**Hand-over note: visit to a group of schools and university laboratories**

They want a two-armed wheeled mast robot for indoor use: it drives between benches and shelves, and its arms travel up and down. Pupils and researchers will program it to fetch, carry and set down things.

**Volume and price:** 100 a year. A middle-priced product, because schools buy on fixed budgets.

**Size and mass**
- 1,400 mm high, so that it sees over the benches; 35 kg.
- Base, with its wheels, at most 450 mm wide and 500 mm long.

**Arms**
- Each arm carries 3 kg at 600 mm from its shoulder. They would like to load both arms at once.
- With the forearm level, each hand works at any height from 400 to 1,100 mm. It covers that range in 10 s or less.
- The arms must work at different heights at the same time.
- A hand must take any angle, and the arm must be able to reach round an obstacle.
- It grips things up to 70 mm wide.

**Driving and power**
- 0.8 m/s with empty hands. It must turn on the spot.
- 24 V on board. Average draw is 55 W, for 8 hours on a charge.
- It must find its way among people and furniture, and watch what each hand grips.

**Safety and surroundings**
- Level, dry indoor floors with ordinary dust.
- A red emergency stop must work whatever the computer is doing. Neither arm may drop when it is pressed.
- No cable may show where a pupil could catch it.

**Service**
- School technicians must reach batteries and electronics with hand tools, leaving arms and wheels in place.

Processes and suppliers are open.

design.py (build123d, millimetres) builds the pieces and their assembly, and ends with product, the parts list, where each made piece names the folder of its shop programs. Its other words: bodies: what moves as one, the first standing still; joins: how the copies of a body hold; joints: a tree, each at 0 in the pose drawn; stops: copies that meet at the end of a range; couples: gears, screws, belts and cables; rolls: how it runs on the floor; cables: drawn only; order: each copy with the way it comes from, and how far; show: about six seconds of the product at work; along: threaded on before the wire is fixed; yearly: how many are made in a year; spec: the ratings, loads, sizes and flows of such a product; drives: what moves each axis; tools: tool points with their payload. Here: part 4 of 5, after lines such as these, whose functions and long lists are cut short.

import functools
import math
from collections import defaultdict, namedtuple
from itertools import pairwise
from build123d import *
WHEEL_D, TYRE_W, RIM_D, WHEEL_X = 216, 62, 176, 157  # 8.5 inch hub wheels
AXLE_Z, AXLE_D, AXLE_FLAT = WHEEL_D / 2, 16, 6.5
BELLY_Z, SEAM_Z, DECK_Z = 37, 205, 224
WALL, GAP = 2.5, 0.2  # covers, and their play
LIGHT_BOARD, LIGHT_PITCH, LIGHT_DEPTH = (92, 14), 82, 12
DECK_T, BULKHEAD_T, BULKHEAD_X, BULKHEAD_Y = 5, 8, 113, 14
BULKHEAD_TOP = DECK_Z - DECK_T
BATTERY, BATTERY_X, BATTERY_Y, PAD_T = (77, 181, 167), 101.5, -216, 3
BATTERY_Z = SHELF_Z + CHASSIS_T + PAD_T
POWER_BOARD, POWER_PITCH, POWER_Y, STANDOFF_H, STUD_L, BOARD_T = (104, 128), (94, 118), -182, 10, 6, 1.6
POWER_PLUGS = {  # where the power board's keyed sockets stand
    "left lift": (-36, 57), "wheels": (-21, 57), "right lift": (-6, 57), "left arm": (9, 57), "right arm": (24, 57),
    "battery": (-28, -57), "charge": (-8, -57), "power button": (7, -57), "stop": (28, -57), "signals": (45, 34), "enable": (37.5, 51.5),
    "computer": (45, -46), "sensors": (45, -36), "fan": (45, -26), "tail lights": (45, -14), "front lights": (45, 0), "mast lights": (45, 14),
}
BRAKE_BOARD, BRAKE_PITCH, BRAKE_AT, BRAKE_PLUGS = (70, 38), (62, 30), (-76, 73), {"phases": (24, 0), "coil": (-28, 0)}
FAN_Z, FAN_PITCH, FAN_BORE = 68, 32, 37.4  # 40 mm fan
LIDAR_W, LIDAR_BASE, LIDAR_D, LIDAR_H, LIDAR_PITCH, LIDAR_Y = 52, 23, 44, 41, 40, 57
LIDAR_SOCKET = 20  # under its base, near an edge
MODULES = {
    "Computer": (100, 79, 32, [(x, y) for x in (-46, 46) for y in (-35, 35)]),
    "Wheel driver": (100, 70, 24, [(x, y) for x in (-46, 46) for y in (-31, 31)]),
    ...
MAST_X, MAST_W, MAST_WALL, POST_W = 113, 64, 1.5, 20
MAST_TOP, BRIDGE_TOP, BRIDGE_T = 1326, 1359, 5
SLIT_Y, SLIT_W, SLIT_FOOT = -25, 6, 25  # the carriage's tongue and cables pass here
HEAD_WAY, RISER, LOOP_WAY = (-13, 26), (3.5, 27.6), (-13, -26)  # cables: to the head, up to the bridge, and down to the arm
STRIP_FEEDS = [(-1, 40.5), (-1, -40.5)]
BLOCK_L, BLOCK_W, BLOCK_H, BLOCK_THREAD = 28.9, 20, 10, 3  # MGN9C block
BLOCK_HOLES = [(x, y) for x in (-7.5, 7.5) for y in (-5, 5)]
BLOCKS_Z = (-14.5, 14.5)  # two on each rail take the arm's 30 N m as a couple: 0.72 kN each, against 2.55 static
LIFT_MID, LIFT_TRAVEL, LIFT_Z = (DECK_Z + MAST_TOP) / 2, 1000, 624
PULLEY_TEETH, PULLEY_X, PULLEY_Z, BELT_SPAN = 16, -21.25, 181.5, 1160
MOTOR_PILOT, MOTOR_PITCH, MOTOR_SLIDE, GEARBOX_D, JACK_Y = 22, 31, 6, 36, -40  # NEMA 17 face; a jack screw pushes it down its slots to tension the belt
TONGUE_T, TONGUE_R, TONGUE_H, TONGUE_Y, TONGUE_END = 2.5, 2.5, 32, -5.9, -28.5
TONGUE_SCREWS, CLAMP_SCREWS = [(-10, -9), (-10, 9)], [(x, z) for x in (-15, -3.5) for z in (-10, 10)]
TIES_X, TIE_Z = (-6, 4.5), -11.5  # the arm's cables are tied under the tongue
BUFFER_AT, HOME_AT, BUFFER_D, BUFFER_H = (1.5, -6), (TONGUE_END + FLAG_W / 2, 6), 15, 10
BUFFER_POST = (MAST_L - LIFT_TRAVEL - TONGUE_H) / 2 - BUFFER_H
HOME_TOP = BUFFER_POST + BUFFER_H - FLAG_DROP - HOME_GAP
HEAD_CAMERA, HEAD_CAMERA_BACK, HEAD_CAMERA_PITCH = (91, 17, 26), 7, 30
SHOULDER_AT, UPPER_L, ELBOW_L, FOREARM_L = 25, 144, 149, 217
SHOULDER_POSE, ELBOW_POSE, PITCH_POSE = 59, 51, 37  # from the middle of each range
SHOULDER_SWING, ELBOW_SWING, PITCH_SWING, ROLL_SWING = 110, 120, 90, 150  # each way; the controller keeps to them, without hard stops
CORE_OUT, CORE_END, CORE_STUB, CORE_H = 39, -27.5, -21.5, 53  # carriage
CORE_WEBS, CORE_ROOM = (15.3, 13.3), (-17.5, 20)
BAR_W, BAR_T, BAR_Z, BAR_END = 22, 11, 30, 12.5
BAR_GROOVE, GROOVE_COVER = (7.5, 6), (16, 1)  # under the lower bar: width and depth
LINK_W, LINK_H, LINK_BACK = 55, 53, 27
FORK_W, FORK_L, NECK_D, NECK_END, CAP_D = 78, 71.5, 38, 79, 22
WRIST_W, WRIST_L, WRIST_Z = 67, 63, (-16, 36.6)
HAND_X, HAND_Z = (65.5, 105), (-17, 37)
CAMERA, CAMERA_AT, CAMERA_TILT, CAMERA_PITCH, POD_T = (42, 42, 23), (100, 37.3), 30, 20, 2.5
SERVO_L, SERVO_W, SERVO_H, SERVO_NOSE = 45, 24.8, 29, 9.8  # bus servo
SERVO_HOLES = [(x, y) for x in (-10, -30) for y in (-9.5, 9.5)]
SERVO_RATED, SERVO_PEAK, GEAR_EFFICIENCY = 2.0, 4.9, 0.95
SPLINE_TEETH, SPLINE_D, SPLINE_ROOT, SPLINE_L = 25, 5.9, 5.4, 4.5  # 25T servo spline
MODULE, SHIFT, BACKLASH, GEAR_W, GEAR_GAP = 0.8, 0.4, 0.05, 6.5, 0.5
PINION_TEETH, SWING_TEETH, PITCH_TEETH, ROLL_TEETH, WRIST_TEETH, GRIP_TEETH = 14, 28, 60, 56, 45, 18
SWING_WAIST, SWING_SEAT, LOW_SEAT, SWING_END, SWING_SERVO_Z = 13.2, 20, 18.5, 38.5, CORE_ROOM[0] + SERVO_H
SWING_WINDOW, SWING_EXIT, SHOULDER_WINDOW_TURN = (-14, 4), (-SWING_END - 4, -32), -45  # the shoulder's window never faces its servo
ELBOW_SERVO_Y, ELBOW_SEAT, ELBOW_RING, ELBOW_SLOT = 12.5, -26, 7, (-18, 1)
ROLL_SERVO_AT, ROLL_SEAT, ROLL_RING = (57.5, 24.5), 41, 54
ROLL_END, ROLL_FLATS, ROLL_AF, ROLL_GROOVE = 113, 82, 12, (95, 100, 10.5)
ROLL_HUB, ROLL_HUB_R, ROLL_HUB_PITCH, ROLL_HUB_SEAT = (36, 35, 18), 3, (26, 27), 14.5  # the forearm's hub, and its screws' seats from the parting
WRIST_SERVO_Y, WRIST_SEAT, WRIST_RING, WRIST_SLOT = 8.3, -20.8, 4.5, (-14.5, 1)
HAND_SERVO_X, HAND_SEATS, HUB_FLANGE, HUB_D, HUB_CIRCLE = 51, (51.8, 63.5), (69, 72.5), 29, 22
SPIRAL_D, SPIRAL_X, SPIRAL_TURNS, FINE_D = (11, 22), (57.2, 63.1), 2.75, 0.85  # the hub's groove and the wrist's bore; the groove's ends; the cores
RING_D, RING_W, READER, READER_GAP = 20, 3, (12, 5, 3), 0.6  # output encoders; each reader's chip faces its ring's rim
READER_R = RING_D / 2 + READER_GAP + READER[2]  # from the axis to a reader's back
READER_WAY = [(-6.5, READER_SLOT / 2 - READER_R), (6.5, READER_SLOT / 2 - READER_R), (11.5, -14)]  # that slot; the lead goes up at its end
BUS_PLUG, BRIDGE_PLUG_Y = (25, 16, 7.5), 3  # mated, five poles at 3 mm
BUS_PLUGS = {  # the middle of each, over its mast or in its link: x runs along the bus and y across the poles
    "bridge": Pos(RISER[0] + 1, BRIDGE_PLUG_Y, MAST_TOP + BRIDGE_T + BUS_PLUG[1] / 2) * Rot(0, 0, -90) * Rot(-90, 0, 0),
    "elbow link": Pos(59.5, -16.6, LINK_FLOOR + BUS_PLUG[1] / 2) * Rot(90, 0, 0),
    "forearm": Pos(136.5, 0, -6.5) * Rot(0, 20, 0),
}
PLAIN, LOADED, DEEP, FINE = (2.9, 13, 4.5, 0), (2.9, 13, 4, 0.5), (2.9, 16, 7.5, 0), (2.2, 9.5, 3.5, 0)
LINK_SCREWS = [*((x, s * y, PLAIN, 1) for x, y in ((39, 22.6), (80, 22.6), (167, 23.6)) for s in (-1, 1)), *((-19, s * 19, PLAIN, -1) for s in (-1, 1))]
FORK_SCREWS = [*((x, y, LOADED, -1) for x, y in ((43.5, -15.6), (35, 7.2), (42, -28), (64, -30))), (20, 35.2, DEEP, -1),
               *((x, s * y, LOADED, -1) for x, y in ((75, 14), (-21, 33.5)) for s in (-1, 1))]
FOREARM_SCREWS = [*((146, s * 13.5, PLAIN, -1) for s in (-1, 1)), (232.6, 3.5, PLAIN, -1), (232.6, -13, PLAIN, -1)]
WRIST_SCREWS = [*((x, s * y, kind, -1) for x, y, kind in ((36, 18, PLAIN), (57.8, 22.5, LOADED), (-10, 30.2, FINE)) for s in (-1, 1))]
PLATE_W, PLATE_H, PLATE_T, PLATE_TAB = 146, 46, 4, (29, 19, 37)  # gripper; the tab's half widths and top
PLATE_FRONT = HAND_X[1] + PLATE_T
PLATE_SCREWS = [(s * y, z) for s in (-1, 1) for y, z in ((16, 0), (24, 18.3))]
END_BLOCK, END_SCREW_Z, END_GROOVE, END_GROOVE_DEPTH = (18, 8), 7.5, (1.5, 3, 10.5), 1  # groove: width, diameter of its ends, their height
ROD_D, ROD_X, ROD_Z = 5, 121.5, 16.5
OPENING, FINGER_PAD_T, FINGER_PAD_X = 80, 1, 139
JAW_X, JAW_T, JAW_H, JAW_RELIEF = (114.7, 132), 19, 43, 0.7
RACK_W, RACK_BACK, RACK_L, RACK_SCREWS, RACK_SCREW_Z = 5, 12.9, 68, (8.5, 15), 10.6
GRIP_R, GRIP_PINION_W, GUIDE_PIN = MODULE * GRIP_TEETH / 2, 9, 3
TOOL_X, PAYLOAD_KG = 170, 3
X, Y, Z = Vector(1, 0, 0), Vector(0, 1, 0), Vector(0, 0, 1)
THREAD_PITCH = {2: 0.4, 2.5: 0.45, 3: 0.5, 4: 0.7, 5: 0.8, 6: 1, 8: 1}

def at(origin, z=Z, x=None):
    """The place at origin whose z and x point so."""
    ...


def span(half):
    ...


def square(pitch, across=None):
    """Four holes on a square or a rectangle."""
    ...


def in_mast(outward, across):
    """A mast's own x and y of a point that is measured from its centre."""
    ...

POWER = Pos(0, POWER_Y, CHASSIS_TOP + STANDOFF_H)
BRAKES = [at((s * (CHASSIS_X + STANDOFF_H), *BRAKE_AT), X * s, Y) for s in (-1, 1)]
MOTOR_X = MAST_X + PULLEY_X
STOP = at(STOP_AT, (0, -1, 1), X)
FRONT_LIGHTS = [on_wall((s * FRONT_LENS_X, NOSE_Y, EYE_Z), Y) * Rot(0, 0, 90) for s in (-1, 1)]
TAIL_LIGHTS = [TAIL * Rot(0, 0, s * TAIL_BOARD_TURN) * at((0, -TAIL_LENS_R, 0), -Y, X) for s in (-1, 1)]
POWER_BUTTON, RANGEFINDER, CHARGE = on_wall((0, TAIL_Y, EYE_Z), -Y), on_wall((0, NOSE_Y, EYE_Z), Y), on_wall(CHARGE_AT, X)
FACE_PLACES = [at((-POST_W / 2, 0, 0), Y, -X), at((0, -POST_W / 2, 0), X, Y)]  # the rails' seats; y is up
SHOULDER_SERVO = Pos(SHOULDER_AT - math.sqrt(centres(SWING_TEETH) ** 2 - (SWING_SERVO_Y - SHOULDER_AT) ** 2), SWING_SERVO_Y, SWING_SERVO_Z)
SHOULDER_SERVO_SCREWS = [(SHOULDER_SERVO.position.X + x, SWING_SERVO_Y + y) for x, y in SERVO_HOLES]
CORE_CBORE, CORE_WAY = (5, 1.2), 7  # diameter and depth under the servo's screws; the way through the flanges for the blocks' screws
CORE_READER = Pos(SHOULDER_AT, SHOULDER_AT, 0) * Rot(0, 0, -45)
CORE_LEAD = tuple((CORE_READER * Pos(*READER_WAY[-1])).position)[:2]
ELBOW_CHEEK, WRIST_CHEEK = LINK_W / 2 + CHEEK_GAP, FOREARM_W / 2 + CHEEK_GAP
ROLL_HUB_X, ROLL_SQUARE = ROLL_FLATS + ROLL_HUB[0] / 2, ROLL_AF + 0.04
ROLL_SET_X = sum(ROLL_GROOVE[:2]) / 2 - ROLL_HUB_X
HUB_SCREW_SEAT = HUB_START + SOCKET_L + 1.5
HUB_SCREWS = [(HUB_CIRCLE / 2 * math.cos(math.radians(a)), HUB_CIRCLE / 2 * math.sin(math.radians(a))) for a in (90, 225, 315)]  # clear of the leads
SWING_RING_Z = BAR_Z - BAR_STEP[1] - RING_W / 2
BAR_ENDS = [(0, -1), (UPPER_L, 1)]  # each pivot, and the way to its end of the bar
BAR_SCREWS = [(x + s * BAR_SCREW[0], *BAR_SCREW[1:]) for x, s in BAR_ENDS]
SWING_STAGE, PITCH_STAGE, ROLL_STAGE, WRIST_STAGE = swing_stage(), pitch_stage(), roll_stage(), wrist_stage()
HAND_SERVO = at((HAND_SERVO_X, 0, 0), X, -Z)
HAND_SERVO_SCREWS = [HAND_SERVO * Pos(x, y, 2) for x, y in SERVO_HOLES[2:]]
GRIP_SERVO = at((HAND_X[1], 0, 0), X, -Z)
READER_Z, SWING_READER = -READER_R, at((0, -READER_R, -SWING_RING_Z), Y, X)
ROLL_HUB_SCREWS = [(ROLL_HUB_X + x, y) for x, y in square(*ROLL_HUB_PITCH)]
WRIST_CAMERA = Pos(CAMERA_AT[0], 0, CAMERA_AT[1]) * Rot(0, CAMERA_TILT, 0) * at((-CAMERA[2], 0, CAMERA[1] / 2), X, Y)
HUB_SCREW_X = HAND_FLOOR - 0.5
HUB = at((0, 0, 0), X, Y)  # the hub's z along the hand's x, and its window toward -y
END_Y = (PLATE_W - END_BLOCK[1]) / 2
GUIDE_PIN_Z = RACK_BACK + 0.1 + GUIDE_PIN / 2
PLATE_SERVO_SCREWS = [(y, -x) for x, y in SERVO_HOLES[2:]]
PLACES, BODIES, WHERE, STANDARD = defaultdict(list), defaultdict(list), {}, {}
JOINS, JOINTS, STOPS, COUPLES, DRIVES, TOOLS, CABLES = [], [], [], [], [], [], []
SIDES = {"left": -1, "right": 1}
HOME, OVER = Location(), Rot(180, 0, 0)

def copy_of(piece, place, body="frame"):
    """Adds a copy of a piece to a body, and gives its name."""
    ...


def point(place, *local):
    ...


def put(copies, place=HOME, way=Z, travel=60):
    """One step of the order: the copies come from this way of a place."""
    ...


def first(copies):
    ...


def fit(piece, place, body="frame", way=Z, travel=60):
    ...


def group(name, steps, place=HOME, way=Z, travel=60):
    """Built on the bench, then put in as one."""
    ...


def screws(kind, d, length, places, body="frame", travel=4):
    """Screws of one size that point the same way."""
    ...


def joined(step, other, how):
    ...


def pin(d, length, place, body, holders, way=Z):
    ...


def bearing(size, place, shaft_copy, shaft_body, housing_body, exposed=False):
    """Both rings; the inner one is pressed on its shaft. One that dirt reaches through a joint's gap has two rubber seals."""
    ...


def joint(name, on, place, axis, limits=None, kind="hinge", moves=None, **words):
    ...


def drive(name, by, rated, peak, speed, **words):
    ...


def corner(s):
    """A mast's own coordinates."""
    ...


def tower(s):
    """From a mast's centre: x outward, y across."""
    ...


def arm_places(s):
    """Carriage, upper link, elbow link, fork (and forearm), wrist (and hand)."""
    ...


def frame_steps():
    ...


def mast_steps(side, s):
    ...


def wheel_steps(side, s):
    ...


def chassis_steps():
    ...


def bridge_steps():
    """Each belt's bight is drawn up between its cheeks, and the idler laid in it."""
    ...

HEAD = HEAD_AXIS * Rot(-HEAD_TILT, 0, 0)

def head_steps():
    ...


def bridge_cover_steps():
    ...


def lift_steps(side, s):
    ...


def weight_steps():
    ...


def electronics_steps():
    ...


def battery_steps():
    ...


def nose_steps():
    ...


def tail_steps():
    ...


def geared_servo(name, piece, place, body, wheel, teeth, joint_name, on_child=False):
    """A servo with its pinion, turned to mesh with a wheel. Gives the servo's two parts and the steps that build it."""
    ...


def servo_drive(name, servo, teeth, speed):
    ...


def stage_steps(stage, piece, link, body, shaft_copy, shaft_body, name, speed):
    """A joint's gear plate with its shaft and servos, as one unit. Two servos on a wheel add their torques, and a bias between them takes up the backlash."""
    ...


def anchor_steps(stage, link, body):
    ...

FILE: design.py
def shell_screws(table, place, body):
    steps = []
    for kind, head in sorted({screw[2:] for screw in table}):
        size, length, seat, washer = kind
        spots = [place * at((x, y, head * seat), Z * head) for x, y, *like in table if like == [kind, head]]
        if washer:
            steps.append(put([copy_of("Washer M3", spot, body) for spot in spots], spots[0], travel=LINK_H / 2))
        steps.append(screws("Tapping screw", size, length, (spot * Pos(0, 0, washer) for spot in spots), body))
    return steps


def levers(place, cheek, shaft_copy, body):
    """Retaining compound keeps them on the shaft while the fork is closed, and takes up the hexagons' play."""
    return [joined(fit("Pitch lever", place * at((0, way * cheek, 0), Y * way, X), body, travel=10), shaft_copy, "glue") for way in (-1, 1)]


def encoder_ring(shaft_copy, z, body):
    return joined(fit("Encoder ring", WHERE[shaft_copy] * Pos(0, 0, z - RING_W / 2), body, -Z), shaft_copy, "glue")


def encoder_reader(place, half, body, way=Z):
    return joined(fit("Encoder reader", place, body, way), half, "glue")


def bus_plug(body, link, place, holder):
    """Stuck down with a pad of tape."""
    return joined(put(copy_of("Bus plug", place * BUS_PLUGS[link], body), place, Z, 30), holder, "glue")


def carriage_steps(side, s):
    carriage, link, *_ = arm_places(s)
    body, upper, n = f"{side} carriage", f"{side} upper link", (s + 3) // 2
    core, shaft_copy = copy_of("Carriage core", carriage, body), copy_of("Shoulder shaft", link * Rot(0, 0, 180), upper)
    steps = [first(core)]
    for face, web, length in zip(FACE_PLACES, reversed(CORE_WEBS), (6, 8)):
        for seat in (carriage * face * Pos(0, z) for z in BLOCKS_Z):
            steps += [fit("Rail block", seat, body, -Z, 30), screws("Countersunk screw", 3, length, (seat * Pos(x, y, web) for x, y in BLOCK_HOLES), body)]
    servo, built = geared_servo(f"{side} shoulder pinion", "Swing pinion", carriage * SHOULDER_SERVO, body, shaft_copy, SWING_TEETH, f"{side} shoulder")
    low = bearing("6801", link * Pos(0, 0, -LOW_SEAT - 5), shaft_copy, upper, body)
    high = bearing("6802", link * Pos(0, 0, SWING_SEAT), shaft_copy, upper, body, exposed=True)
    JOINS.extend([ring[1], core, "press"] for ring in (low, high))
    tongue, clamp = copy_of("Belt tongue", carriage, body), copy_of("Belt clamp", tower(s) * Pos(0, 0, LIFT_Z), body)
    feet = [carriage * at((CORE_WEBS[0] + TONGUE_T, y, z), X) for y, z in TONGUE_SCREWS]
    ties = [copy_of("Cable tie", carriage * Pos(x, SLIT_Y, TIE_Z), body) for x in TIES_X]
    JOINS.extend([tie, tongue, "tie"] for tie in ties)
    steps += [
        put(tongue, carriage, X, 1.5),
        put([copy_of("Washer M4", foot, body) for foot in feet], carriage, X, 10),
        screws("Button screw", 4, 8, (foot * Pos(0, 0, 0.8) for foot in feet), body),
        {"put": ties, "in_place": "tied"},
        {"put": [copy_of("Lift belt", at((s * MOTOR_X, 0, PULLEY_Z), -Y * s, X * s))], "in_place": "threaded"},  # it goes down the mast with the carriage
        put(clamp, tower(s), Y, 12),
        screws("Tapping screw", 2.9, 9.5, (tower(s) * at((x, TONGUE_Y - TONGUE_T / 2, LIFT_Z + z), -Y) for x, z in CLAMP_SCREWS), body),
        put(low),
        *group(f"{side} shoulder servo", built, carriage, Y),
        screws("Cap screw", 2.5, 12, (carriage * Pos(x, y, CORE_CBORE[1] - CORE_H / 2) * OVER for x, y in SHOULDER_SERVO_SCREWS), body),
        put(shaft_copy, travel=80),
        put(high),
        encoder_reader(carriage * CORE_READER * SWING_READER, core, body, Y),
        joined(fit("Carriage cover", carriage, body, travel=80), core, "snap"),
    ]
    ends = [LIFT_MID + z - LIFT_Z for z in span(LIFT_TRAVEL / 2)]
    joint(f"{side} lift", "frame", carriage, Z, ends, "slide", body)
    STOPS.extend({"joint": f"{side} lift", "at": end, "between": [tongue, f"Buffer-{k}"]} for end, k in zip(ends, (n, n + 2)))
    joint(f"{side} shoulder", body, link, Z, [a - s * SHOULDER_POSE for a in span(SHOULDER_SWING)], moves=upper)
    servo_drive(f"{side} shoulder", servo, SWING_TEETH, 60)
    return group(body, steps, travel=MAST_TOP - LIFT_Z + CORE_H)


def elbow_steps(side, s):
    _, link, elbow, fork, _ = arm_places(s)
    upper, body, child = (f"{side} {name}" for name in ("upper link", "elbow link", "fork"))
    bottom = copy_of("Elbow bottom", elbow, body)
    swing, pitch = copy_of("Swing shaft", link * Pos(UPPER_L, 0, 0), upper), copy_of("Elbow shaft", fork * at((0, 0, 0), Y, X), child)
    joint(f"{side} elbow", upper, elbow, Z, [a - s * ELBOW_POSE for a in span(ELBOW_SWING)], moves=body)
    joint(f"{side} pitch", body, fork, Y, [a - PITCH_POSE for a in span(PITCH_SWING)], moves=child)
    low = bearing("6801", WHERE[swing] * Pos(0, 0, -LOW_SEAT - 5), swing, upper, body)
    JOINS.append([low[1], bottom, "glue"])
    swing_unit = [*stage_steps(SWING_STAGE, "Swing gear plate", elbow, body, swing, upper, f"{side} elbow", 60), put(low, way=-Z)]
    pitch_unit = [
        *stage_steps(PITCH_STAGE, "Pitch gear plate", elbow, body, pitch, child, f"{side} pitch", 45),
        encoder_ring(pitch, ELBOW_RING, child),
        put(bearing("6801", WHERE[pitch] * Pos(0, 0, ELBOW_SEAT), pitch, child, body), fork, -Y),
    ]
    return [
        first(bottom),
        encoder_reader(elbow * Pos(ELBOW_L, ELBOW_RING, READER_Z), bottom, body),
        encoder_reader(elbow * SWING_READER, bottom, body, Y),
        bus_plug(body, "elbow link", elbow, bottom),
        *group(f"{side} swing unit", swing_unit, travel=80),
        *group(f"{side} pitch unit", pitch_unit),
        fit("Elbow top", elbow, body),
        *shell_screws(LINK_SCREWS, elbow, body),
        *anchor_steps(SWING_STAGE, elbow, body),
        *anchor_steps(PITCH_STAGE, elbow, body),
        *levers(fork, ELBOW_CHEEK, pitch, child),
    ]


def fork_steps(side, s):
    fork = arm_places(s)[3]
    body, child = f"{side} fork", f"{side} forearm"
    bottom, roll = copy_of("Fork bottom", fork, body), copy_of("Roll shaft", fork * HUB, child)
    joint(f"{side} roll", body, fork, X, span(ROLL_SWING), moves=child)
    unit = [
        *stage_steps(ROLL_STAGE, "Roll gear plate", fork, body, roll, child, f"{side} roll", 60),
        encoder_ring(roll, ROLL_RING, child),
        put(bearing("6801", WHERE[roll] * Pos(0, 0, ROLL_SEAT), roll, child, body), fork, -X),
    ]
    reader = encoder_reader(fork * Pos(ROLL_RING, 0, READER_Z) * Rot(0, 0, 90), bottom, body)
    lower = [first(bottom), reader, *group(f"{side} roll unit", unit, fork), *anchor_steps(ROLL_STAGE, fork, body)]
    return [*group(f"{side} fork half", lower, fork, -Z), fit("Fork top", fork, body), *shell_screws(FORK_SCREWS, fork, body)]


def forearm_steps(side, s):
    *_, fork, wrist = arm_places(s)
    body, child = f"{side} forearm", f"{side} wrist"
    bottom, pitch = copy_of("Forearm bottom", fork, body), copy_of("Wrist shaft", wrist * at((0, 0, 0), Y, X), child)
    joint(f"{side} wrist pitch", body, wrist, Y, [a + PITCH_POSE for a in span(PITCH_SWING)], moves=child)
    unit = [
        *stage_steps(WRIST_STAGE, "Wrist gear plate", fork, body, pitch, child, f"{side} wrist pitch", 60),
        encoder_ring(pitch, WRIST_RING, child),
        put(bearing("6801", WHERE[pitch] * Pos(0, 0, WRIST_SEAT), pitch, child, body), fork, -Y),
    ]
    under, over = anchor_steps(WRIST_STAGE, fork, body)[::-1]
    reader = encoder_reader(fork * Pos(FOREARM_L, WRIST_RING, READER_Z), bottom, body)
    lower = [first(bottom), reader, bus_plug(body, "forearm", fork, bottom), *group(f"{side} wrist unit", unit, fork), under]
    top, middle = copy_of("Forearm top", fork, body), fork * Pos(ROLL_HUB_X, 0, 0)
    inserts = [copy_of("Insert M3", fork * Pos(x, y, ROLL_HUB[2] / 2) * OVER, body) for x, y in ROLL_HUB_SCREWS]
    seats = [fork * Pos(x, y, -ROLL_HUB_SEAT) * OVER for x, y in ROLL_HUB_SCREWS]
    return [
        joined(fit("Forearm hub", middle, body, X, 40), f"Roll shaft-{(s + 3) // 2}", "glue"),  # retaining compound takes up the square's play
        screws("Set screw", 4, 10, [middle * at((ROLL_SET_X, ROLL_GROOVE[2] / 2 + 10, 0), Y)], body),
        *group(f"{side} forearm half", lower, fork, -Z),
        *group(f"{side} forearm top", [first(top), joined(put(inserts, fork, -Z, 20), top, "press")], fork),
        put([copy_of("Washer M3", seat, body) for seat in seats], fork, -Z, 10),
        screws("Cap screw", 3, 30, (seat * Pos(0, 0, LOADED[3]) for seat in seats), body),
        *shell_screws(FOREARM_SCREWS, fork, body),
        over,
        *levers(wrist, WRIST_CHEEK, pitch, child),
    ]


def wrist_steps(side, s):
    wrist = arm_places(s)[4]
    body, child, axis = f"{side} wrist", f"{side} hand", wrist * HUB
    hub = copy_of("Hand hub", axis, child)
    servo = [copy_of("Servo", wrist * HAND_SERVO, body), copy_of("Servo output", axis * Pos(0, 0, HAND_SERVO_X), child)]
    joint(f"{side} wrist roll", body, wrist, X, span(ROLL_SWING), moves=child)
    drive(f"{side} wrist roll", servo, SERVO_RATED, SERVO_PEAK, 120)
    train = [first(hub), *(put(bearing("6802", axis * Pos(0, 0, z), hub, child, body, exposed=z == max(HAND_SEATS)), axis, -Z) for z in reversed(HAND_SEATS))]
    train += [put(servo, axis, -Z), screws("Button screw", 3, 6, [axis * Pos(0, 0, HUB_SCREW_SEAT)], child)]
    lower = [first(copy_of("Wrist bottom", wrist, body)), *group(f"{side} hand train", train, wrist)]
    return [
        *group(f"{side} wrist half", lower, wrist, -Z),
        fit("Wrist top", wrist, body),
        *shell_screws(WRIST_SCREWS, wrist, body),
        screws("Cap screw", 2.5, 6, (wrist * spot for spot in HAND_SERVO_SCREWS), body, 10),
    ]


def jaw_steps(name, place):
    jaw = copy_of("Jaw", place, name)
    return [
        first(jaw),
        *(joined(fit("Jaw bush", place * at((ROD_X, 0, z), Y), name, travel=25), jaw, "press") for z in span(ROD_Z)),
        fit("Rack", place, name, -X, 10),
        screws("Cap screw", 2.5, 20, (place * at((JAW_X[1], y, RACK_SCREW_Z), X) for y in RACK_SCREWS), name),
        joined(fit("Finger pad", place * at((0, 0, 0), -Y, X), name, travel=10), jaw, "glue"),
    ]

def hand_steps(side, s):
    hand, body, rotor = arm_places(s)[4], f"{side} hand", f"{side} gripper pinion"
    face, output = hand * HUB * Pos(0, 0, HAND_X[1]), hand * GRIP_SERVO
    plate = copy_of("Gripper plate", face, body)
    servo = [copy_of("Servo", output, body), copy_of("Servo output", output, rotor)]
    pinion = copy_of("Gripper pinion", output * Pos(0, 0, GEAR_GAP), rotor)
    ends = [copy_of("End block", hand * turn * Pos(PLATE_FRONT, -END_Y, 0), body) for turn in (HOME, OVER)]
    rods = [copy_of("Guide rod", hand * at((ROD_X, -PLATE_W / 2, z), Y), body) for z in span(ROD_Z)]
    JOINS.extend([guide, end, "press"] for guide in rods for end in ends)
    jaws, names = [], (f"{side} gripper", f"{side} second jaw")
    for name, turn in zip(names, (HOME, OVER)):
        place = hand * turn * Pos(0, OPENING / 2 + FINGER_PAD_T, 0)
        jaws.append(jaw_steps(name, place))
        joint(name, body, place * Pos(ROD_X, JAW_T / 2, ROD_Z), -Y, (0, OPENING / 2), "slide")
    racks = [steps[3]["put"][0] for steps in jaws]
    joint(rotor, body, output, Z)
    COUPLES.append({"follows": rotor, "drive": names[0], "ratio": math.degrees(1 / GRIP_R), "between": [pinion, racks[0]]})
    COUPLES.append({"follows": names[1], "drive": rotor, "ratio": math.radians(GRIP_R), "between": [racks[1], pinion]})
    STOPS.append({"joint": names[0], "at": 0, "between": [jaws[0][1]["put"][0], ends[1]]})
    STOPS.append({"joint": names[0], "at": OPENING / 2, "between": [steps[-1]["put"][0] for steps in jaws]})
    force = 1000 * GEAR_EFFICIENCY / GRIP_R  # on both jaws together, for each N m of the servo
    drive(names[0], servo, SERVO_RATED * force, SERVO_PEAK * force, 40)
    TOOLS.append({"on": jaws[0][-1]["put"][0], "at": point(hand, TOOL_X, OPENING / 2, 0), "payload_kg": PAYLOAD_KG})
    slides = [first(ends[0]), put(rods, hand, Y, 20), *group(names[1], jaws[1], hand, Y, 160), *group(names[0], jaws[0], hand, Y, 100), put(ends[1], hand, Y, 20)]
    drive_plate = [
        first(plate),
        *(pin(GUIDE_PIN, 8, face * Pos(0, z, 0.5), body, [plate]) for z in span(GUIDE_PIN_Z)),
        put(servo, hand, -X),
        screws("Cap screw", 2.5, 8, (face * Pos(y, z, PLATE_T) for y, z in PLATE_SERVO_SCREWS), body),
        put(pinion, hand, X),
        screws("Countersunk screw", 3, 10, [output * Pos(0, 0, GEAR_GAP + GRIP_PINION_W)], rotor),
    ]
    return [
        fit("Hand housing", hand, body, X),
        screws("Countersunk screw", 3, 6, (hand * at((HUB_SCREW_X, y, z), X) for y, z in HUB_SCREWS), body),
        fit("Wrist camera", hand * WRIST_CAMERA, body, Y),
        screws("Countersunk screw", 3, 6, (hand * WRIST_CAMERA * Pos(x, 0, -POD_T) * OVER for x in span(CAMERA_PITCH / 2)), body),
        *group(f"{side} gripper plate", drive_plate, hand, X),
        screws("Tapping screw", 2.9, 13, (face * Pos(y, z, PLATE_T) for y, z in PLATE_SCREWS), body),
        *group(f"{side} slides", slides, hand, X),
        screws("Countersunk screw", 3, 10, (face * Pos(y, z, 0) * OVER for y in span(END_Y) for z in span(END_SCREW_Z)), body),
    ]


def arm_steps(side, s):
    link, upper, n = arm_places(s)[1], f"{side} upper link", (s + 3) // 2
    under = link * OVER
    lower, top = copy_of("Lower bar", under, upper), copy_of("Upper bar", link, upper)
    JOINS.extend([bar, f"{piece} shaft-{n}", "clamp"] for bar in (lower, top) for piece in ("Shoulder", "Swing"))
    rings = [copy_of("Encoder ring", under * Pos(x, 0, SWING_RING_Z - RING_W / 2), upper) for x, _ in BAR_ENDS]

    def pinch(bar, spots):
        return screws("Cap screw", 4, 16, (WHERE[bar] * at(spot, Y) for spot in spots), upper)

    links = [step for build in (elbow_steps, fork_steps, forearm_steps, wrist_steps, hand_steps) for step in build(side, s)]
    return [
        *group(f"{side} lower bar", [first(lower), joined(put(rings, travel=10), lower, "glue")], way=-Z, travel=20),
        pinch(lower, BAR_SCREWS[:1]),
        *group(f"{side} arm", links, travel=20),
        pinch(lower, BAR_SCREWS[1:]),
        put(top, travel=20),
        pinch(top, BAR_SCREWS),
        joined(fit("Groove cover", under * Pos(0, 0, BAR_Z + BAR_T - GROOVE_COVER[1]), upper, travel=10), lower, "glue"),
    ]


def on_both_sides(build):
    return [step for side, s in SIDES.items() for step in build(side, s)]


ORDER = [
    *frame_steps(),
    *on_both_sides(mast_steps),
    *chassis_steps(),
    *on_both_sides(carriage_steps),
    *bridge_steps(),
    *on_both_sides(lift_steps),
    *head_steps(),
    *bridge_cover_steps(),
    *weight_steps(),
    *electronics_steps(),
    *battery_steps(),
    *on_both_sides(wheel_steps),
    *nose_steps(),
    *tail_steps(),
    *on_both_sides(arm_steps),
]


# ---------------------------------------------------------------- cables
RED, DARK, GREY, BLUE = "red rubber", "black rubber", "grey rubber", "blue rubber"
BUS_D, VIDEO_D, SPUR_D, SENSE_D = 3.6, 1.8, 2.6, 1.6  # the arm's bus, a camera's RG178 coax, and the spurs to servos and encoders
COAX_PLUG, SIGNAL_PLUG = (5, 22), (6.5, 14)  # mated in-line pairs, MMCX and four poles at 1.25 mm; their halves pass every bore and bush
LOOP_FOOT = 410  # with the carriage at LIFT_Z; it stays above the deck at the lowest
UNDER_SERVO = -15.3  # in the forearm, where the wrist's slack lies in a flat bow
BEND = 3.1  # a bend's radius, in diameters. Thinner cables take the bus's radius, or where room is short at least 3 of their own, and a coax 5


def leg(body, place, *points, aside=(0, 0, 0)):
    """Corners of a cable's way in a place's coordinates; aside shifts it within its bundle."""
    return [[body, point(place, Vector(spot) + Vector(aside))] for spot in points]


def fixed(*points, side=1):
    """Corners in the frame; side -1 mirrors them to the left."""
    return leg("frame", HOME, *((side * x, y, z) for x, y, z in points))


def in_line(size, body, place, start, along, leads):
    """Both ends of a plug, of which the first bears its diameter, between a corner on its axis before it and one behind it."""
    d, length = size
    before, near, far, behind = leg(body, place, *(Vector(start) + Vector(along).normalized() * k for k in (-leads[0], 0, length, length + leads[1])))
    return [before, [*near, d], far, behind]


def through_bus_plug(body, link, place, leads):
    """That plug is a piece, so nothing is drawn for it. Its housings are clipped on once the crimped cores are threaded."""
    return in_line((0, BUS_PLUG[0]), body, place * BUS_PLUGS[link], (-BUS_PLUG[0] / 2, 0, 0), (1, 0, 0), leads)


def arc(start, corner, end):
    """Points and headings along the arc that rounds a corner, an eighth of a turn apart at most."""
    if (corner - start).get_angle(end - corner) < 46:
        return [(start, corner - start), (end, end - corner)]
    share = 1 / (1 + 2 * (corner - start).length / (end - start).length)
    first_corner, second_corner = (spot + (corner - spot) * share for spot in (start, end))
    middle = (first_corner + second_corner) / 2
    return arc(start, first_corner, middle) + arc(middle, second_corner, end)[1:]


def laid(d, way):
    """Straight from corner to corner, and round each on an arc. Where it flexes, between two bodies or at the loop's foot, the arc is as wide as its legs allow."""
    bodies, spots = zip(*((body, Vector(spot)) for body, spot, *_ in way))
    lengths, runs = zip(*(((b - a).length, (b - a).normalized()) for a, b in pairwise(spots)))
    slopes = [0, *(max((after - before).length / (after + before).length, 0.1) for before, after in pairwise(runs)), 0]
    widest = [length / max(a + b, 0.1) for length, (a, b) in zip(lengths, pairwise(slopes))]
    points = [(bodies[0], spots[0], runs[0])]
    for k in range(1, len(way) - 1):
        flexes = bodies[k - 1] != bodies[k + 1] or spots[k].Z == LOOP_FOOT
        reach = slopes[k] * min(*widest[k - 1:k + 1], math.inf if flexes else BEND * max(d, BUS_D))
        for spot, heading in arc(spots[k] - runs[k - 1] * reach, spots[k], spots[k] + runs[k] * reach):
            if min((spot - points[-1][1]).length, (spot - spots[-1]).length) > 0.5:
                points.append((bodies[k], spot, heading.normalized()))
    points.append((bodies[-1], spots[-1], runs[-1]))
    return [[body, *([round(v, 3) for v in vector] for vector in vectors)] for body, *vectors in points]


def cable(d, finish, *legs):
    """It is drawn in lengths, from plug to plug."""
    way = sum(legs, [])
    plugs = {k: step[2] for k, step in enumerate(way) if step[2:]}
    for a, b in pairwise(sorted({0, len(way) - 1, *plugs, *(k + 1 for k in plugs)})):
        if plugs.get(a, d):
            CABLES.append({"d": plugs.get(a, d), "finish": DARK if a in plugs else finish, "through": laid(d, way[a:b + 1])})


def spur(d, start, *way):
    """Spliced into the bus at its point nearest to the start; the bus is drawn in two lengths there."""
    splices = [(bus, k) for bus in CABLES if bus["d"] == BUS_D for k in range(1, len(bus["through"]))]
    bus, k = min(splices, key=lambda splice: math.dist(splice[0]["through"][splice[1]][1], start[1]))
    if bus["through"][k + 1:]:
        CABLES.append({**bus, "through": bus["through"][k:]})
        del bus["through"][k + 1:]
    cable(d, RED, [bus["through"][k][:2], *way])


def plug(name, x=0):
    """Up out of a socket of the power board."""
    return leg("frame", POWER * Pos(*POWER_PLUGS[name]), (x, 0, 8), (x, 0, 26))


def to_nose(x, lift=0):
    """From behind the rear bulkhead through both bulkheads' windows."""
    return fixed((x, -30, 143 + lift), (x, -13, 144 + lift), (x, 14, 105 + lift))


def to_camera_port(x):
    return fixed((x, 34, 107), (x, 34, 120.5))


def to_header(x):
    """Past the computer's heat sink to its row of keyed sockets."""
    return fixed((x, 58, 106), (x, 58, 196), (x, 34, 196))


def from_mast(y, z, behind):
    """From under the left mast, over the lift motor and inside its jack screw, to the rear bulkhead."""
    return fixed((81, y, z), (65, -45 - behind, z - 3), (66, -44 - behind, 163), side=-1)


def supply_cables():
    y, z = BATTERY_Y + BATTERY[1] / 2 - 13, BATTERY_Z + BATTERY[2] - 3.5
    holder = WHERE["Fuse holder-1"] * Pos(0, 0, MODULES["Fuse holder"][2])
    front, back = (leg("frame", holder, (x, 0, up), (x, 0, 0)) for x, up in ((8, 20), (-8, 38)))
    cable(5, DARK, fixed((27 - BATTERY_X, y, z), (-56, -139, 214), (-55, -240, 190)), front)
    cable(5, DARK, fixed((BATTERY_X - 27, y, z), (50, -139, 214), (-40, -205, 208)), back)
    for s, finish in ((1, RED), (-1, DARK)):
        cable(5, finish, fixed((BATTERY_X + 27, y, z), (126, -116, 213), (62, -116, 207), side=s), fixed((14 * s - 24, -212, 177)), plug("battery", -3.6 * s)[::-1])
    # Each lead to the nose has a loop of slack, so that it is plugged in with the nose 140 forward.
    slack = fixed((43, 50, 106), (34, 68, 124), (27, 70, 197), (51, 69, 197), (51, 68, 120), (75, 66, 120))
    cable(3.5, DARK, plug("charge"), fixed((0, -212, 162), (21, -140, 169)), to_nose(38, 4), slack, leg("frame", CHARGE, (0, 0, -42), (0, 0, -16)))
    slack = fixed((30, -208, 184), (2, -206, 192), (-4, -226, 156))  # the lid lifts before it is unplugged
    cable(3.5, RED, plug("stop"), slack, leg("frame", STOP, (5, 8, -66), (5, 8, -47)))
    cable(2, DARK, plug("power button"), fixed((16, -285, 140), (12, -302, 141)), leg("frame", POWER_BUTTON, (0, 0, -27), (0, 0, -18)))
    for name, s, y in (("computer", -1, -156), ("sensors", 1, -146)):
        cable(3, RED, plug(name), fixed((57, y - 40, 141), (57, y, 108), (22, y, 108), (10 + 8 * s, y + 8, 92), (24 * s, -118, 88), (24 * s, -102, 88)))
        cable(3, RED, fixed((24, -50, 88), (24, -30, 82), (23, -2, 84), (21, 10, 101), side=s), to_header(19 * s))
    cable(3, DARK, plug("fan"), fixed((36, -170, 156), (25, -111, 155)), to_nose(14), fixed((15, 28, 103), (15, 27, FAN_Z + 20)))
    for s, front, tail in zip((-1, 1), FRONT_LIGHTS, TAIL_LIGHTS):
        behind = [(0, 0, -LIGHT_DEPTH - BOARD_T - z) for z in (17, 5)]
        for k, finish in ((-1, RED), (1, DARK)):
            slack = fixed(*((x, 50 + k, z) for x, z in ((48, 72), (104, 70), (104, 183), (88, 182))), side=s)
            way = fixed((32 * s + k, -100, 161)) + to_nose(32 * s + k, -3) + fixed((32 * s + k, 34, 100)) + slack
            cable(1.6, finish, plug("front lights", 2 * s + k), way, leg("frame", front, *behind, aside=(k, 0, 0)))
            way = fixed((57 + k, -214, 136 + s), (58 + k, -240, 111 + s), (57 + k, -277, 109 + s), (40 * s + k, -301, 103))  # under the counterweight
            cable(1.6, finish, plug("tail lights", 2 * s + k), way, leg("frame", tail, *behind, aside=(k, 0, 0)))
        feed = [(MAST_X + STRIP_FEEDS[0][0], y, z) for y in span(STRIP_FEEDS[0][1]) for z in (BULKHEAD_TOP - 13, DECK_Z)]
        cable(1.6, GREY, plug("mast lights", s), fixed((55, -90, 200), (80, -62, 209), *feed[:2], side=s))
        way = fixed((28 * s, -100, 165)) + to_nose(28 * s, 1)
        cable(1.6, GREY, plug("mast lights", 3 * s), way, fixed((29, 42, 104), (72, 44, 121), *feed[2:], side=s))


def drive_cables():
    cable(5, RED, plug("wheels"), fixed((0, -45, 144), (0, -45, 118)))
    cable(2, BLUE, fixed((-12, -45, 118), (-12, -45, 144)), to_nose(-10), to_header(-10))
    cable(2, BLUE, fixed((12, -45, 118), (12, -45, 132), (15, -31, 151), (15, -31, 165)))
    cable(2, BLUE, fixed((15, -34, 165), (15, -34, 154), (-15, -34, 154), (-15, -34, 165)))
    cable(2, BLUE, leg("frame", WHERE["Inertial sensor-1"], (0, 0, 9), (0, 0, 20)), fixed((46, -250, 154), (52, -200, 160), (28, -110, 168)), to_nose(10), to_header(10))
    cable(3, GREY, plug("signals"), fixed((38, -110, 149), (20, -60, 146)), to_nose(18, 3), to_header(14))
    cable(2, GREY, plug("enable"), fixed((16, -45, 138), (16, -45, 118)))
    for (side, s), brake in zip(SIDES.items(), BRAKES):
        phases, coil = (leg("frame", brake * Pos(*BRAKE_PLUGS[name]), (0, 0, out), (0, 0, 8)) for name, out in (("phases", 25), ("coil", 22)))
        cable(4.5, DARK, fixed((24, -45, 118), (24, -45, 141), (31, -5, 142), (43, 0, AXLE_Z), (WHEEL_X - 10, 0, AXLE_Z), side=s))
        cable(4, DARK, fixed((32, -45, 118), (32, -45, 134), (97, -52, 128), side=s), phases)
        cable(2, RED, plug("enable", 2 * s), fixed((38 + 14 * s, -114, 144)), fixed((96, -104, 122), side=s), coil)
        cable(1.6, GREY, plug("enable", s), fixed((25 + 12 * s, -100, 165), (45 * s, -62, 151)), to_nose(54 * s, 2), fixed((56, 35, 104), (56, 35, 84), side=s))
        cable(3.5, RED, plug(f"{side} lift"), fixed((17 * s - 14, -105, 148)), fixed((22, -31, 149), (22, -31, 165), side=s))
        cable(4, DARK, fixed((46, -31, 165), (46, -31, 151), (56, -75, 156), (56, -116, PULLEY_Z), (MOTOR_X - 18, -116, PULLEY_Z), side=s))
        switch = leg("frame", tower(s), (*HOME_AT, DECK_Z - 26), (*HOME_AT, DECK_Z - 14))
        cable(3, GREY, fixed((38, -31, 165), (38, -31, 153), (43, 6 * s, 153), (62, 9 * s, 194), side=s), switch)
        cable(4, RED, plug(f"{side} arm"), fixed((16 * s + 12, -104, 158), (45 * s, -62, 148)), to_nose(54 * s, -2), fixed((58, 31, 100), (59, 31, 84), side=s))
        cable(2, BLUE, fixed((53, 34, 84), (53, 34, 96), side=s), to_header(36 * s))


def sensor_cables():
    cable(2, BLUE, fixed((LIDAR_SOCKET, LIDAR_Y, DECK_Z + 3), (LIDAR_SOCKET, LIDAR_Y, 212), (23, 50, 196)), to_header(23)[-1:])
    slack = fixed((-16, 63, 144), (-34, 69, 102), (-62, 70, 102), (-62, 70, 204), (-16, 66, 204), (-3, 58, 196))
    cable(2, BLUE, leg("frame", RANGEFINDER, (0, 0, -22), (3, 0, -28)), slack, to_header(-3)[-1:])
    camera = leg("head", HEAD, (-30, HEAD_CAMERA_BACK, 0), (-37, 2, -1))
    servo = leg("head", HEAD, (24, -10, 0), (8, -10, 0), (-24, -6, 0), (-36, -1, 0))
    # Each lead has a plug under the bridge's cover; the lidar's has slack for lifting that.
    camera += fixed((-64, 2, 1328)) + in_line(COAX_PLUG, "frame", HOME, (-69, -5, 1339), (-0.3, -0.9, 0.4), (5, 12))
    servo += fixed((-63, -1, 1328)) + in_line(SIGNAL_PLUG, "frame", HOME, (-65, -9, 1337), (0, -1, 0.1), (5, 7))
    lidar = fixed((0, -LIDAR_SOCKET, BRIDGE_TOP + 4), (0, -LIDAR_SOCKET, 1352), (4, -36, 1351), (42, -37, 1352), (42, -37, 1337))
    lidar += in_line(SIGNAL_PLUG, "frame", HOME, (-16, -36, 1338), (-1, 0, 0), (10, 10)) + fixed((-60, -31, 1346))
    for k, (d, start, height, end) in enumerate(((VIDEO_D, camera, 20, to_camera_port(-28.5)), (2, servo, 13, to_header(-25)), (2, lidar, 18, to_header(-28)))):
        hole = tower(-1) * Pos(*HEAD_WAY) * Rot(0, 0, 120 * k - 90) * Pos(1.5, 0)
        down = leg("frame", hole, (0, 0, MAST_TOP + height), (0, 0, 211 - 2.6 * k))
        cable(d, BLUE, start, down, from_mast(-26, 213 - 2.6 * k, 2.6 * k - 2), to_nose(-36 - 2.6 * k, 3), end)


def arm_way(side, s, shift, top, on_bridge, in_carriage, in_elbow, in_forearm):
    """From the deck to the wrist: up the mast's closed cell, down its chamber in a hanging loop, out through the slit, and through each hollow shaft.
    On the bridge, in the elbow link and in the forearm it goes through or past a plug. Before each joint it has a bow or a loop of slack, and it meets each shaft's window aslant."""
    carriage, link, elbow, fork, wrist = arm_places(s)
    on_carriage, on_link, on_elbow, on_fork, on_forearm, on_wrist = (f"{side} {body}" for body in ("carriage", "upper link", "elbow link", "fork", "forearm", "wrist"))
    along, behind, across, up, down = (shift, 0, 0), (-shift, 0, 0), (0, shift, 0), (0, 0, shift), (0, 0, -shift)
    groove, under = GROOVE_COVER[1] + 2.3 - BAR_Z - BAR_T, -(TONGUE_H + BUS_D + VIDEO_D) / 2
    fork_cheek, wrist_cheek = (3.3 - width / 2 for width in (FORK_W, WRIST_W))
    x, y = in_mast(*LOOP_WAY)
    round_shoulder = [(37, 17.5, 6.8), (38, 24.9, 5)] if s > 0 else [(36, 14.4, 1.7)]
    round_elbow = [(-23, 10, 0), (-20, -15, 3)] if s > 0 else [(-18, -25, 3)]
    return [
        *leg("frame", tower(s), (*RISER, 210.5), aside=along),
        *on_bridge,
        *leg("frame", corner(s), (x, y, top), (x, y, LOOP_FOOT), (-18, SLIT_Y - 1, LOOP_FOOT), aside=behind),
        *leg(on_carriage, carriage, (-18, SLIT_Y, -CORE_H), aside=behind),
        *leg(on_carriage, carriage, (-18 - shift, SLIT_Y, under), (29 - shift, SLIT_Y, under), aside=up),
        *in_carriage,
        *leg(on_carriage, carriage, *round_shoulder, aside=up),
        *leg(on_link, link * Rot(0, 0, SHOULDER_WINDOW_TURN), (9, 2, -2), (-shift, 1, -12), aside=up),
        *leg(on_link, link, (-2.5, 0, groove), (UPPER_L + 3, 0, groove), aside=across),
        *leg(on_link, link * Pos(UPPER_L, 0, 0), (shift, -0.5, -17), (-3, 2, -5), aside=up),
        *leg(on_elbow, elbow, *round_elbow, aside=up),
        *in_elbow,
        *leg(on_elbow, elbow, (85, 19, 4), (59, 13, 8), (57, -5, 9), (88, -19, 14), (136, -25, 23), aside=up),
        *leg(on_fork, fork, (-24, 1, 6), (-1, -4, -1), (-2, fork_cheek, 0), (46, fork_cheek, 0), (21, 0, 0), aside=up),
        *leg(on_fork, fork, ((ROLL_SEAT + ROLL_END) / 2, 0, 0), aside=across),
        *leg(on_forearm, fork, (ROLL_END - 5, 0, 0), aside=down),
        *in_forearm,
        *leg(on_forearm, fork, (203, -2, UNDER_SERVO), aside=across),
        *leg(on_wrist, wrist, (3, 3, 1), (-2, -18.7, -0.3), (-0.3, wrist_cheek, 0), (36, wrist_cheek, 0), aside=up),
    ]


def arm_cables(side, s):
    carriage, _, elbow, fork, wrist = arm_places(s)
    on_carriage, on_elbow, on_forearm, on_wrist, on_hand = (f"{side} {body}" for body in ("carriage", "elbow link", "forearm", "wrist", "hand"))
    if s > 0:  # the right mast's riser lies before the bulkheads, the left one's behind them
        bus = fixed((67, 31, 84), (67, 31, 104), (91, 31, 178))
        video = to_camera_port(28.5)[::-1] + fixed((46, 42, 104), (68, 40, 122), (88, 37, 180))
    else:
        bus = fixed((-67, 31, 84), (-66, 34, 104), (-49, 28, 107)) + to_nose(-49, 2)[::-1] + from_mast(-35, 204, 9.5)[::-1]
        video = to_camera_port(-9.5)[::-1] + fixed((-45, 30, 110)) + to_nose(-45, 3)[::-1] + from_mast(-31, 209, 6)[::-1]

    def through_hub(x, z):
        """Along the wrist's parting, round the spiral, in at the hub's window and out of its bore."""
        outer, inner, count = (SPIRAL_D[1] - FINE_D) / 2 - GAP, (SPIRAL_D[0] + FINE_D) / 2 + GAP, round(8 * SPIRAL_TURNS)
        radii = [(outer + (inner - outer) * k / count) / math.cos(math.pi / 8) for k in range(count)]  # to an octagon's corners
        spiral = [point(Rot(230 + 45 * k, 0, 0), min(x, 61 + k), r, 0) for k, r in enumerate(radii)]
        way = leg(on_wrist, wrist, (58 + z / 2, -17, z), (min(x, 60.3), -10, z / 2), *spiral[:count // 2])
        window = [(x, -10, 6), (x, -3, -2), (x + 1.8, 1, z / 2 - 2.5), (71.2, 3, z)]
        return way + leg(on_hand, wrist, *spiral[count // 2:], *window, (76, -16, z), (82, -20, 2 + z))

    on_bridge = through_bus_plug("frame", "bridge", tower(s), (RISER[1] - BRIDGE_PLUG_Y - BUS_PLUG[0] / 2, 8))
    bow = leg(on_carriage, carriage, (28, -18.5, 16), (32, 2, 18))
    in_elbow = leg(on_elbow, elbow, (48, -15, 31)) + through_bus_plug(on_elbow, "elbow link", elbow, (24, 12))
    in_forearm = through_bus_plug(on_forearm, "forearm", fork, (8, 7))
    in_forearm += leg(on_forearm, fork, *((x, y, UNDER_SERVO) for x, y in ((163, -16), (181, -16), (189, 1))))
    cable(BUS_D, RED, bus, arm_way(side, s, VIDEO_D / 2, BUS_PLUGS["bridge"].position.Z, on_bridge, bow, in_elbow, in_forearm), leg(on_wrist, wrist, (46, -20, 20), (48, -11, 20)))
    under_servo = [(48, 11, 20), (48, 17, 20), (48, 17, -13), (48, -13, -13), (48, -15, 0)]
    cable(FINE_D, RED, leg(on_wrist, wrist, *under_servo), through_hub(59.9, -1), leg(on_hand, wrist, (91, -20, 9), (101, -17, 20), (102, -11, 20)))
    top = MAST_TOP + BRIDGE_T + BUS_PLUG[1] + VIDEO_D  # the coax lies over the bus's plug
    on_bridge = leg("frame", tower(s), (RISER[0] - BUS_D / 2, RISER[1], top), (2, -12, top))
    bow = in_line(COAX_PLUG, on_carriage, carriage, (32, -13, 12), (0.2, 1, -0.4), (14, 4))
    in_elbow = leg(on_elbow, elbow, (30, -21, 21), (48, -13, -4), (80, -18, 0))
    in_forearm = leg(on_forearm, fork, (122, 0, 4), (147, -1, -4), *((x, y, UNDER_SERVO) for x, y in ((160, -19), (183, -19), (192, -8))))
    joiner = in_line(COAX_PLUG, on_wrist, wrist, (42, -28, 5.5), (0.4, 0, 1), (3.5, 6))
    cable(VIDEO_D, BLUE, video, arm_way(side, s, -BUS_D / 2, top, on_bridge, bow, in_elbow, in_forearm), joiner[:3])
    slack = leg(on_wrist, wrist, (44, -19, 32), (46, -15, 1))
    camera = leg(on_hand, wrist * WRIST_CAMERA, (-16, -38, 12), (-16, -CAMERA[1] / 2, 12))
    cable(FINE_D, BLUE, joiner[2:], slack, through_hub(62.1, 1), camera)
    to_reader = [(*READER_WAY[-1], -28), (READER[0] / 2, 0.8 - READER_R, -28)]
    for d, body, place, points in [  # from the bus to each servo and encoder
        (SPUR_D, "carriage", carriage, [(29, -24, 5), (24, -11, 11), (20, 17, 16), (-10, 16, 17), (-11.8, 16, 10)]),
        (SENSE_D, "carriage", carriage, [(28, -25, -7), (23, -14, -9), (*CORE_LEAD, -10), (*CORE_LEAD, -28), point(CORE_READER, to_reader[-1])]),
        (SENSE_D, "elbow link", elbow, [(0, -18, 8), (READER_WAY[-1][0], -14, -9), *to_reader]),
        (SPUR_D, "elbow link", elbow, [(16, -16, 10), (35, -31, 5), (36.8, -11, 8.5)]),
        *((SPUR_D, "elbow link", elbow, [(83, 0, -10), (77, 7, z), (106, 28, 8.5 * k), (102, 10, 2.5 * k)]) for k, z in ((-1, -10), (1, 10))),
        (SENSE_D, "elbow link", elbow, [(135, -17, 12), (139, -2, -12), (136, 6, -15), (ELBOW_L - 6, ELBOW_RING, READER_Z + 1)]),
        (SPUR_D, "fork", fork, [(34, -22, 1), (33, -21, -15), (55, -23, -13), (49, -2, -10), (52, 8, -10), (54.5, 15, -6.5)]),
        (SENSE_D, "fork", fork, [(32, -32, 1), (38, -35, -4), (53, -35, -6), (ROLL_RING, -16, READER_Z + 1), (ROLL_RING, -6, READER_Z + 1)]),
        (SPUR_D, "forearm", fork, [(156, -4, -14), (171, 4, -17), (173.4, 5.5, -10.5)]),
        (SENSE_D, "forearm", fork, [(153, -1, -13), (163, 8, -16), (195, 9, -16), (203, 4, -13), (FOREARM_L - 6, WRIST_RING, READER_Z + 1)]),
    ]:
        spur(d, *leg(f"{side} {body}", place, *points))


supply_cables()
drive_cables()
sensor_cables()
for arm_side in SIDES.items():
    arm_cables(*arm_side)


# ---------------------------------------------------------------- the product
BLACK, SILVER = "#1d1d1f plastic", "#d4d5d6 anodised aluminium"
ANODISED, PAINTED, ALUMINIUM = "#1d1d1f anodised aluminium", "#1d1d1f paint", "aluminium 6061-T6"


def made(material, finish, *names):
    return {name: {"folder": name.lower().replace(" ", "_"), "material": material, "finish": finish} for name in names}


def sold(name, grams, material, finish, **words):
    return {"bought": name, "grams": grams, "material": material, "finish": finish, **words}


def thread(d, start, end, male=False, pitch=None):
    return {"male": male, "d": d, "pitch": pitch or THREAD_PITCH[d], "from": list(start), "to": list(end)}


def tapped_holes(d, spots, z0, z1):
    return [thread(d, (x, y, z0), (x, y, z1)) for x, y in spots]


def standoff_threads(d, height, depth, stud=STUD_L):
    return [thread(d, (0, 0, 0), (0, 0, -stud), True), thread(d, (0, 0, height), (0, 0, height - depth))]


HUB_MOTOR = "hub motor wheel 8.5 inch, brushless 24 V 250 W, Hall sensors"
BUS_SERVO = "bus servo 24 V, 2 Nm rated at 0.9 A, 4.9 Nm peak at 2.1 A, 12 bit magnetic encoder"
LIFT_MOTOR = "stepper gear motor NEMA 17, 24 V 2 A, 5:1 planetary, 2.2 Nm, with encoder, and a brake of 2.5 Nm at the output"
CASTOR, IDLER = "swivel castor 76 mm, plate, 60 kg", "toothed idler HTD 5M 16 teeth, on ball bearings"
MICRO_SERVO, STOP_BUTTON = "micro servo 5 V, 0.5 Nm, metal gears, potentiometer", "emergency stop button 22 mm, 40 mm head, latching"
PROFILE_RAIL = "profile rail and carriage miniature 9, standard"
SEALED_BEARING = "sealed ball bearing 6802-2RS, 15 x 24 x 5"
BARREL = [thread(12, (0, 0, 0), (0, 0, -12), True, 0.75)]

PIECES = {
    **made(ALUMINIUM, ANODISED, "Deck plate", "Carriage core", "Upper bar", "Lower bar", "Bridge plate"),
    **made(ALUMINIUM, "aluminium", "Front bulkhead", "Rear bulkhead", "Axle block", "Idler cheek", *(f"{joint} gear plate" for joint in ("Swing", "Pitch", "Roll", "Wrist"))),
    **made(ALUMINIUM, SILVER, "Gripper plate", "End block", "Jaw"),
    **made("aluminium 7075-T6", "aluminium", "Hand hub"),
    **made("aluminium 5052-H32", "aluminium", "Chassis"),
    **made("aluminium 6063-T6", SILVER, "Mast"),
    **made("ABS", BLACK, "Rear shell"),  # too large to print at a fair price: with its tool paid off in three years, moulding costs two fifths as much
    **made("PA12", BLACK, "Front housing", "Deck lid", "Front light carrier", "Tail light carrier", "Bridge cover", "Head drum", "Pivot saddle", "Drive saddle", "Carriage cover", "Belt clamp"),
    **made("PA12", BLACK, *(f"{link} {half}" for link in ("Elbow", "Fork", "Forearm", "Wrist") for half in ("top", "bottom")), "Hand housing"),
    **made("acrylic", "#fffdf0 plastic", "Front lens", "Tail lens"),
    **made("rubber", "black rubber", "Battery pad", "Groove cover"),
    **made("rubber", "light grey rubber", "Finger pad"),
    **made(ALUMINIUM, "aluminium", "Nut bar"),
    **made("mild steel S235", "zinc steel", "Counterweight"),
    **made("structural steel S355", "zinc steel", "Belt tongue"),
    **made("steel C45", "blackened steel", "Pitch lever"),
    **made("case-hardening steel 16MnCr5", "blackened steel", "Pinion", "Swing pinion", "Gripper pinion", "Shoulder shaft", "Swing shaft", "Elbow shaft", "Roll shaft", "Wrist shaft"),
    **made("hardened shaft steel", "steel", "Guide rod"),
    **made("brass C360", "brass", "Rack"),
    **made("acetal (POM)", BLACK, "Jaw bush"),
    **made("FR4", "green plastic", "Power board", "Brake board"),
    **made("FR4", "white plastic", "Light board"),
    **made(ALUMINIUM, "aluminium", "Forearm hub"),
    **made("mild steel S235", "zinc steel", "Ballast"),
    "Tyre": sold(HUB_MOTOR, 560, "rubber", "black rubber"),
    "Hub rim": sold(HUB_MOTOR, 640, "aluminium A380", PAINTED),
    "Hub cover": sold(HUB_MOTOR, 190, "aluminium A380", PAINTED),
    "Hub magnets": sold(HUB_MOTOR, 380, "steel", "steel"),
    "Hub stator": sold(HUB_MOTOR, 780, "steel", "steel"),
    "Hub winding": sold(HUB_MOTOR, 270, "copper", "copper"),
    "Hall board": sold(HUB_MOTOR, 3, "FR4", "green plastic"),
    "Hub bearing inner ring": sold(HUB_MOTOR, 13, "steel", "steel"),
    "Hub bearing outer ring": sold(HUB_MOTOR, 26, "steel", "steel"),
    "Castor plate": sold(CASTOR, 95, "steel", "blackened steel"),
    "Castor fork": sold(CASTOR, 110, "steel", "blackened steel"),
    "Castor wheel": sold(CASTOR, 95, "TPU", "black rubber"),
    "Rail": sold(PROFILE_RAIL, 400, "steel", "steel"),
    "Rail block": sold(PROFILE_RAIL, 16, "steel", "steel", threads=tapped_holes(3, BLOCK_HOLES, BLOCK_H, BLOCK_H - BLOCK_THREAD)),
    "Front light strip": sold("LED strip in silicone diffuser, white, 24 V 2 W", 42, "silicone", "#fffdf0 plastic"),
    "Rear light strip": sold("LED strip in silicone diffuser, red, 24 V 1 W", 42, "silicone", "#f01410 plastic"),
    "Lift motor": sold(LIFT_MOTOR, 640, "steel", "blackened steel", threads=tapped_holes(3, square(MOTOR_PITCH), 0, -6)),
    "Lift motor shaft": sold(LIFT_MOTOR, 18, "steel", "steel"),
    "Belt pulley": sold("timing pulley HTD 5M, 16 teeth, bore 8", 16, "aluminium", "aluminium", threads=[thread(4, (8.5, 0, -10), (3, 0, -10))]),
    "Idler wheel": sold(IDLER, 14, "aluminium", "aluminium"),
    "Idler sleeve": sold(IDLER, 4, "steel", "steel"),
    "Lift belt": sold("timing belt HTD 5M, 9 wide, endless, 2400 long", 80, "rubber", "black rubber", flexible=True),
    "Buffer post": sold("male-female hexagon standoff M4 x 25 + 5", 8, "brass C360", "brass", threads=standoff_threads(4, BUFFER_POST, 11, DECK_T)),

    "Buffer": sold("rubber buffer 15 x 10, 70 Shore A, one M4 stud 10 long", 4, "rubber", "black rubber", threads=[thread(4, (0, 0, 0), (0, 0, -10), True)]),
    "Home switch": sold("inductive home switch M8, 6 mm range, 24 V", 14, "stainless steel 304", "steel", threads=[thread(8, (0, 0, HOME_TOP), (0, 0, -10), True)]),
    "Lock nut": sold("thin nut M8 x 1", 2, "stainless steel 304", "steel", threads=[thread(8, (0, 0, 0), (0, 0, 4))]),
    "Cable bush": sold("silicone grommet sleeve 7 x 9 x 5", 0.2, "silicone", "black rubber"),
    "Feed bush": sold("silicone grommet sleeve 2 x 4 x 5", 0.1, "silicone", "black rubber"),
    "Cable tie": sold("cable tie 2.5 x 100, nylon, 80 N", 0.3, "PA6", BLACK, flexible=True),
    "Servo": sold(BUS_SERVO, 70, "aluminium", BLACK, threads=tapped_holes(2.5, SERVO_HOLES, 0, -5) + tapped_holes(2.5, SERVO_HOLES, -SERVO_H, 5 - SERVO_H)),
    "Servo output": sold(BUS_SERVO, 5, "steel", "steel", threads=tapped_holes(3, [(0, 0)], SPLINE_L, SPLINE_L - 7)),
    "Head servo": sold(MICRO_SERVO, 16, "ABS", BLACK),
    "Head servo output": sold(MICRO_SERVO, 2, "steel", "steel", threads=tapped_holes(2, [(0, 0)], 5, 0)),
    "Head bush": sold("plain bush 12 x 14 x 10, steel backed, PTFE lined", 3, "steel", "steel"),
    "Pinion bush": sold("plain bush 6 x 8 x 4, steel backed, PTFE lined", 0.7, "steel", "steel"),
    "Encoder ring": sold("absolute magnetic encoder ring 14.5 x 20 x 3, nonius tracks", 3, "steel", "blackened steel"),
    "Encoder reader": sold("absolute magnetic encoder read head, 5 V, 14 bit, serial bus", 1, "FR4", BLACK),
    "Bus plug": sold("latching wire-to-wire connector pair, 5 crimp poles at 3 mm, 10.5 A each", 3.5, "PA6", BLACK),
    "Lidar": sold("2D lidar scanner, 12 m, 5 V 2 W", 110, "ABS", BLACK, threads=tapped_holes(2.5, square(LIDAR_PITCH), 0, 6)),
    "Head camera": sold("stereo depth camera, GMSL2 with 12 V over the coax, 2 W", 72, "aluminium", "#2a2a2c paint", threads=tapped_holes(3, [(x, 0) for x in span(HEAD_CAMERA_PITCH / 2)], 0, 4.5)),
    "Wrist camera": sold("short-range depth camera, GMSL2 with 12 V over the coax, 1.5 W", 60, "aluminium", PAINTED, threads=tapped_holes(3, [(x, 0) for x in span(CAMERA_PITCH / 2)], 0, 4.5)),
    "Battery": sold("sealed lead battery 12 V 22 Ah", 6300, "ABS", BLACK),
    "Fuse holder": sold("screw-down blade fuse holder with 30 A fuse, 32 V", 22, "PA6", BLACK),
    "Battery strap": sold("hook-and-loop strap 20 x 850", 16, "fabric", "black fabric", flexible=True),
    "Computer": sold("single-board computer with heat sink, 12 V 15 W, 3 GMSL2 camera ports, CAN, 4 serial ports, analogue and digital inputs", 175, "FR4", "dark grey paint"),
    "Wheel driver": sold("two-channel brushless driver, 24 V 2 x 15 A, CAN, stop input", 110, "FR4", "green plastic"),
    "Lift driver": sold("closed-loop stepper driver 24 V 3 A with brake output, CAN, stop input", 38, "FR4", "green plastic"),
    "Arm controller": sold("servo bus controller 24 V 20 A, with 5 V 0.5 A output, CAN, stop input", 14, "FR4", "green plastic"),
    "Inertial sensor": sold("inertial sensor, 6 axes, 5 V", 4, "FR4", "green plastic"),
    "Computer converter": sold("DC converter 24 V to 12 V 5 A", 80, "aluminium", "aluminium"),
    "Sensor converter": sold("DC converter 24 V to 5 V 5 A", 80, "aluminium", "aluminium"),
    "Fan": sold("fan 40 x 10, 24 V 1 W", 14, "PBT-GF30", BLACK),
    "Spacer": sold("round spacer 5.3 x 10 x 10", 4.4, "steel", "zinc steel"),
    "Standoff": sold("male-female hexagon standoff M3 x 10 + 6", 2.3, "brass C360", "brass", threads=standoff_threads(3, STANDOFF_H, 6)),
    "Rangefinder": sold("single-beam rangefinder M12, 5 V", 9, "ABS", "#2f3033 plastic", threads=BARREL),
    "Power button": sold("momentary push button 12 mm, 24 V 1 A", 8, "aluminium", "#2f3033 plastic", threads=BARREL),
    "Charge socket": sold("DC panel socket 5.5 x 2.5, 30 V 5 A", 7, "ABS", BLACK, threads=BARREL),
    "Panel nut": sold("panel nut M12 x 0.75", 1.2, "brass C360", "nickel", threads=[thread(12, (0, 0, 0), (0, 0, 2.5), pitch=0.75)]),
    "Stop button": sold(STOP_BUTTON, 22, "PA6", BLACK, threads=[thread(22, (0, 0, 0), (0, 0, -13), True, 1)]),
    "Stop button head": sold(STOP_BUTTON, 12, "PA6", "#e8211c plastic"),
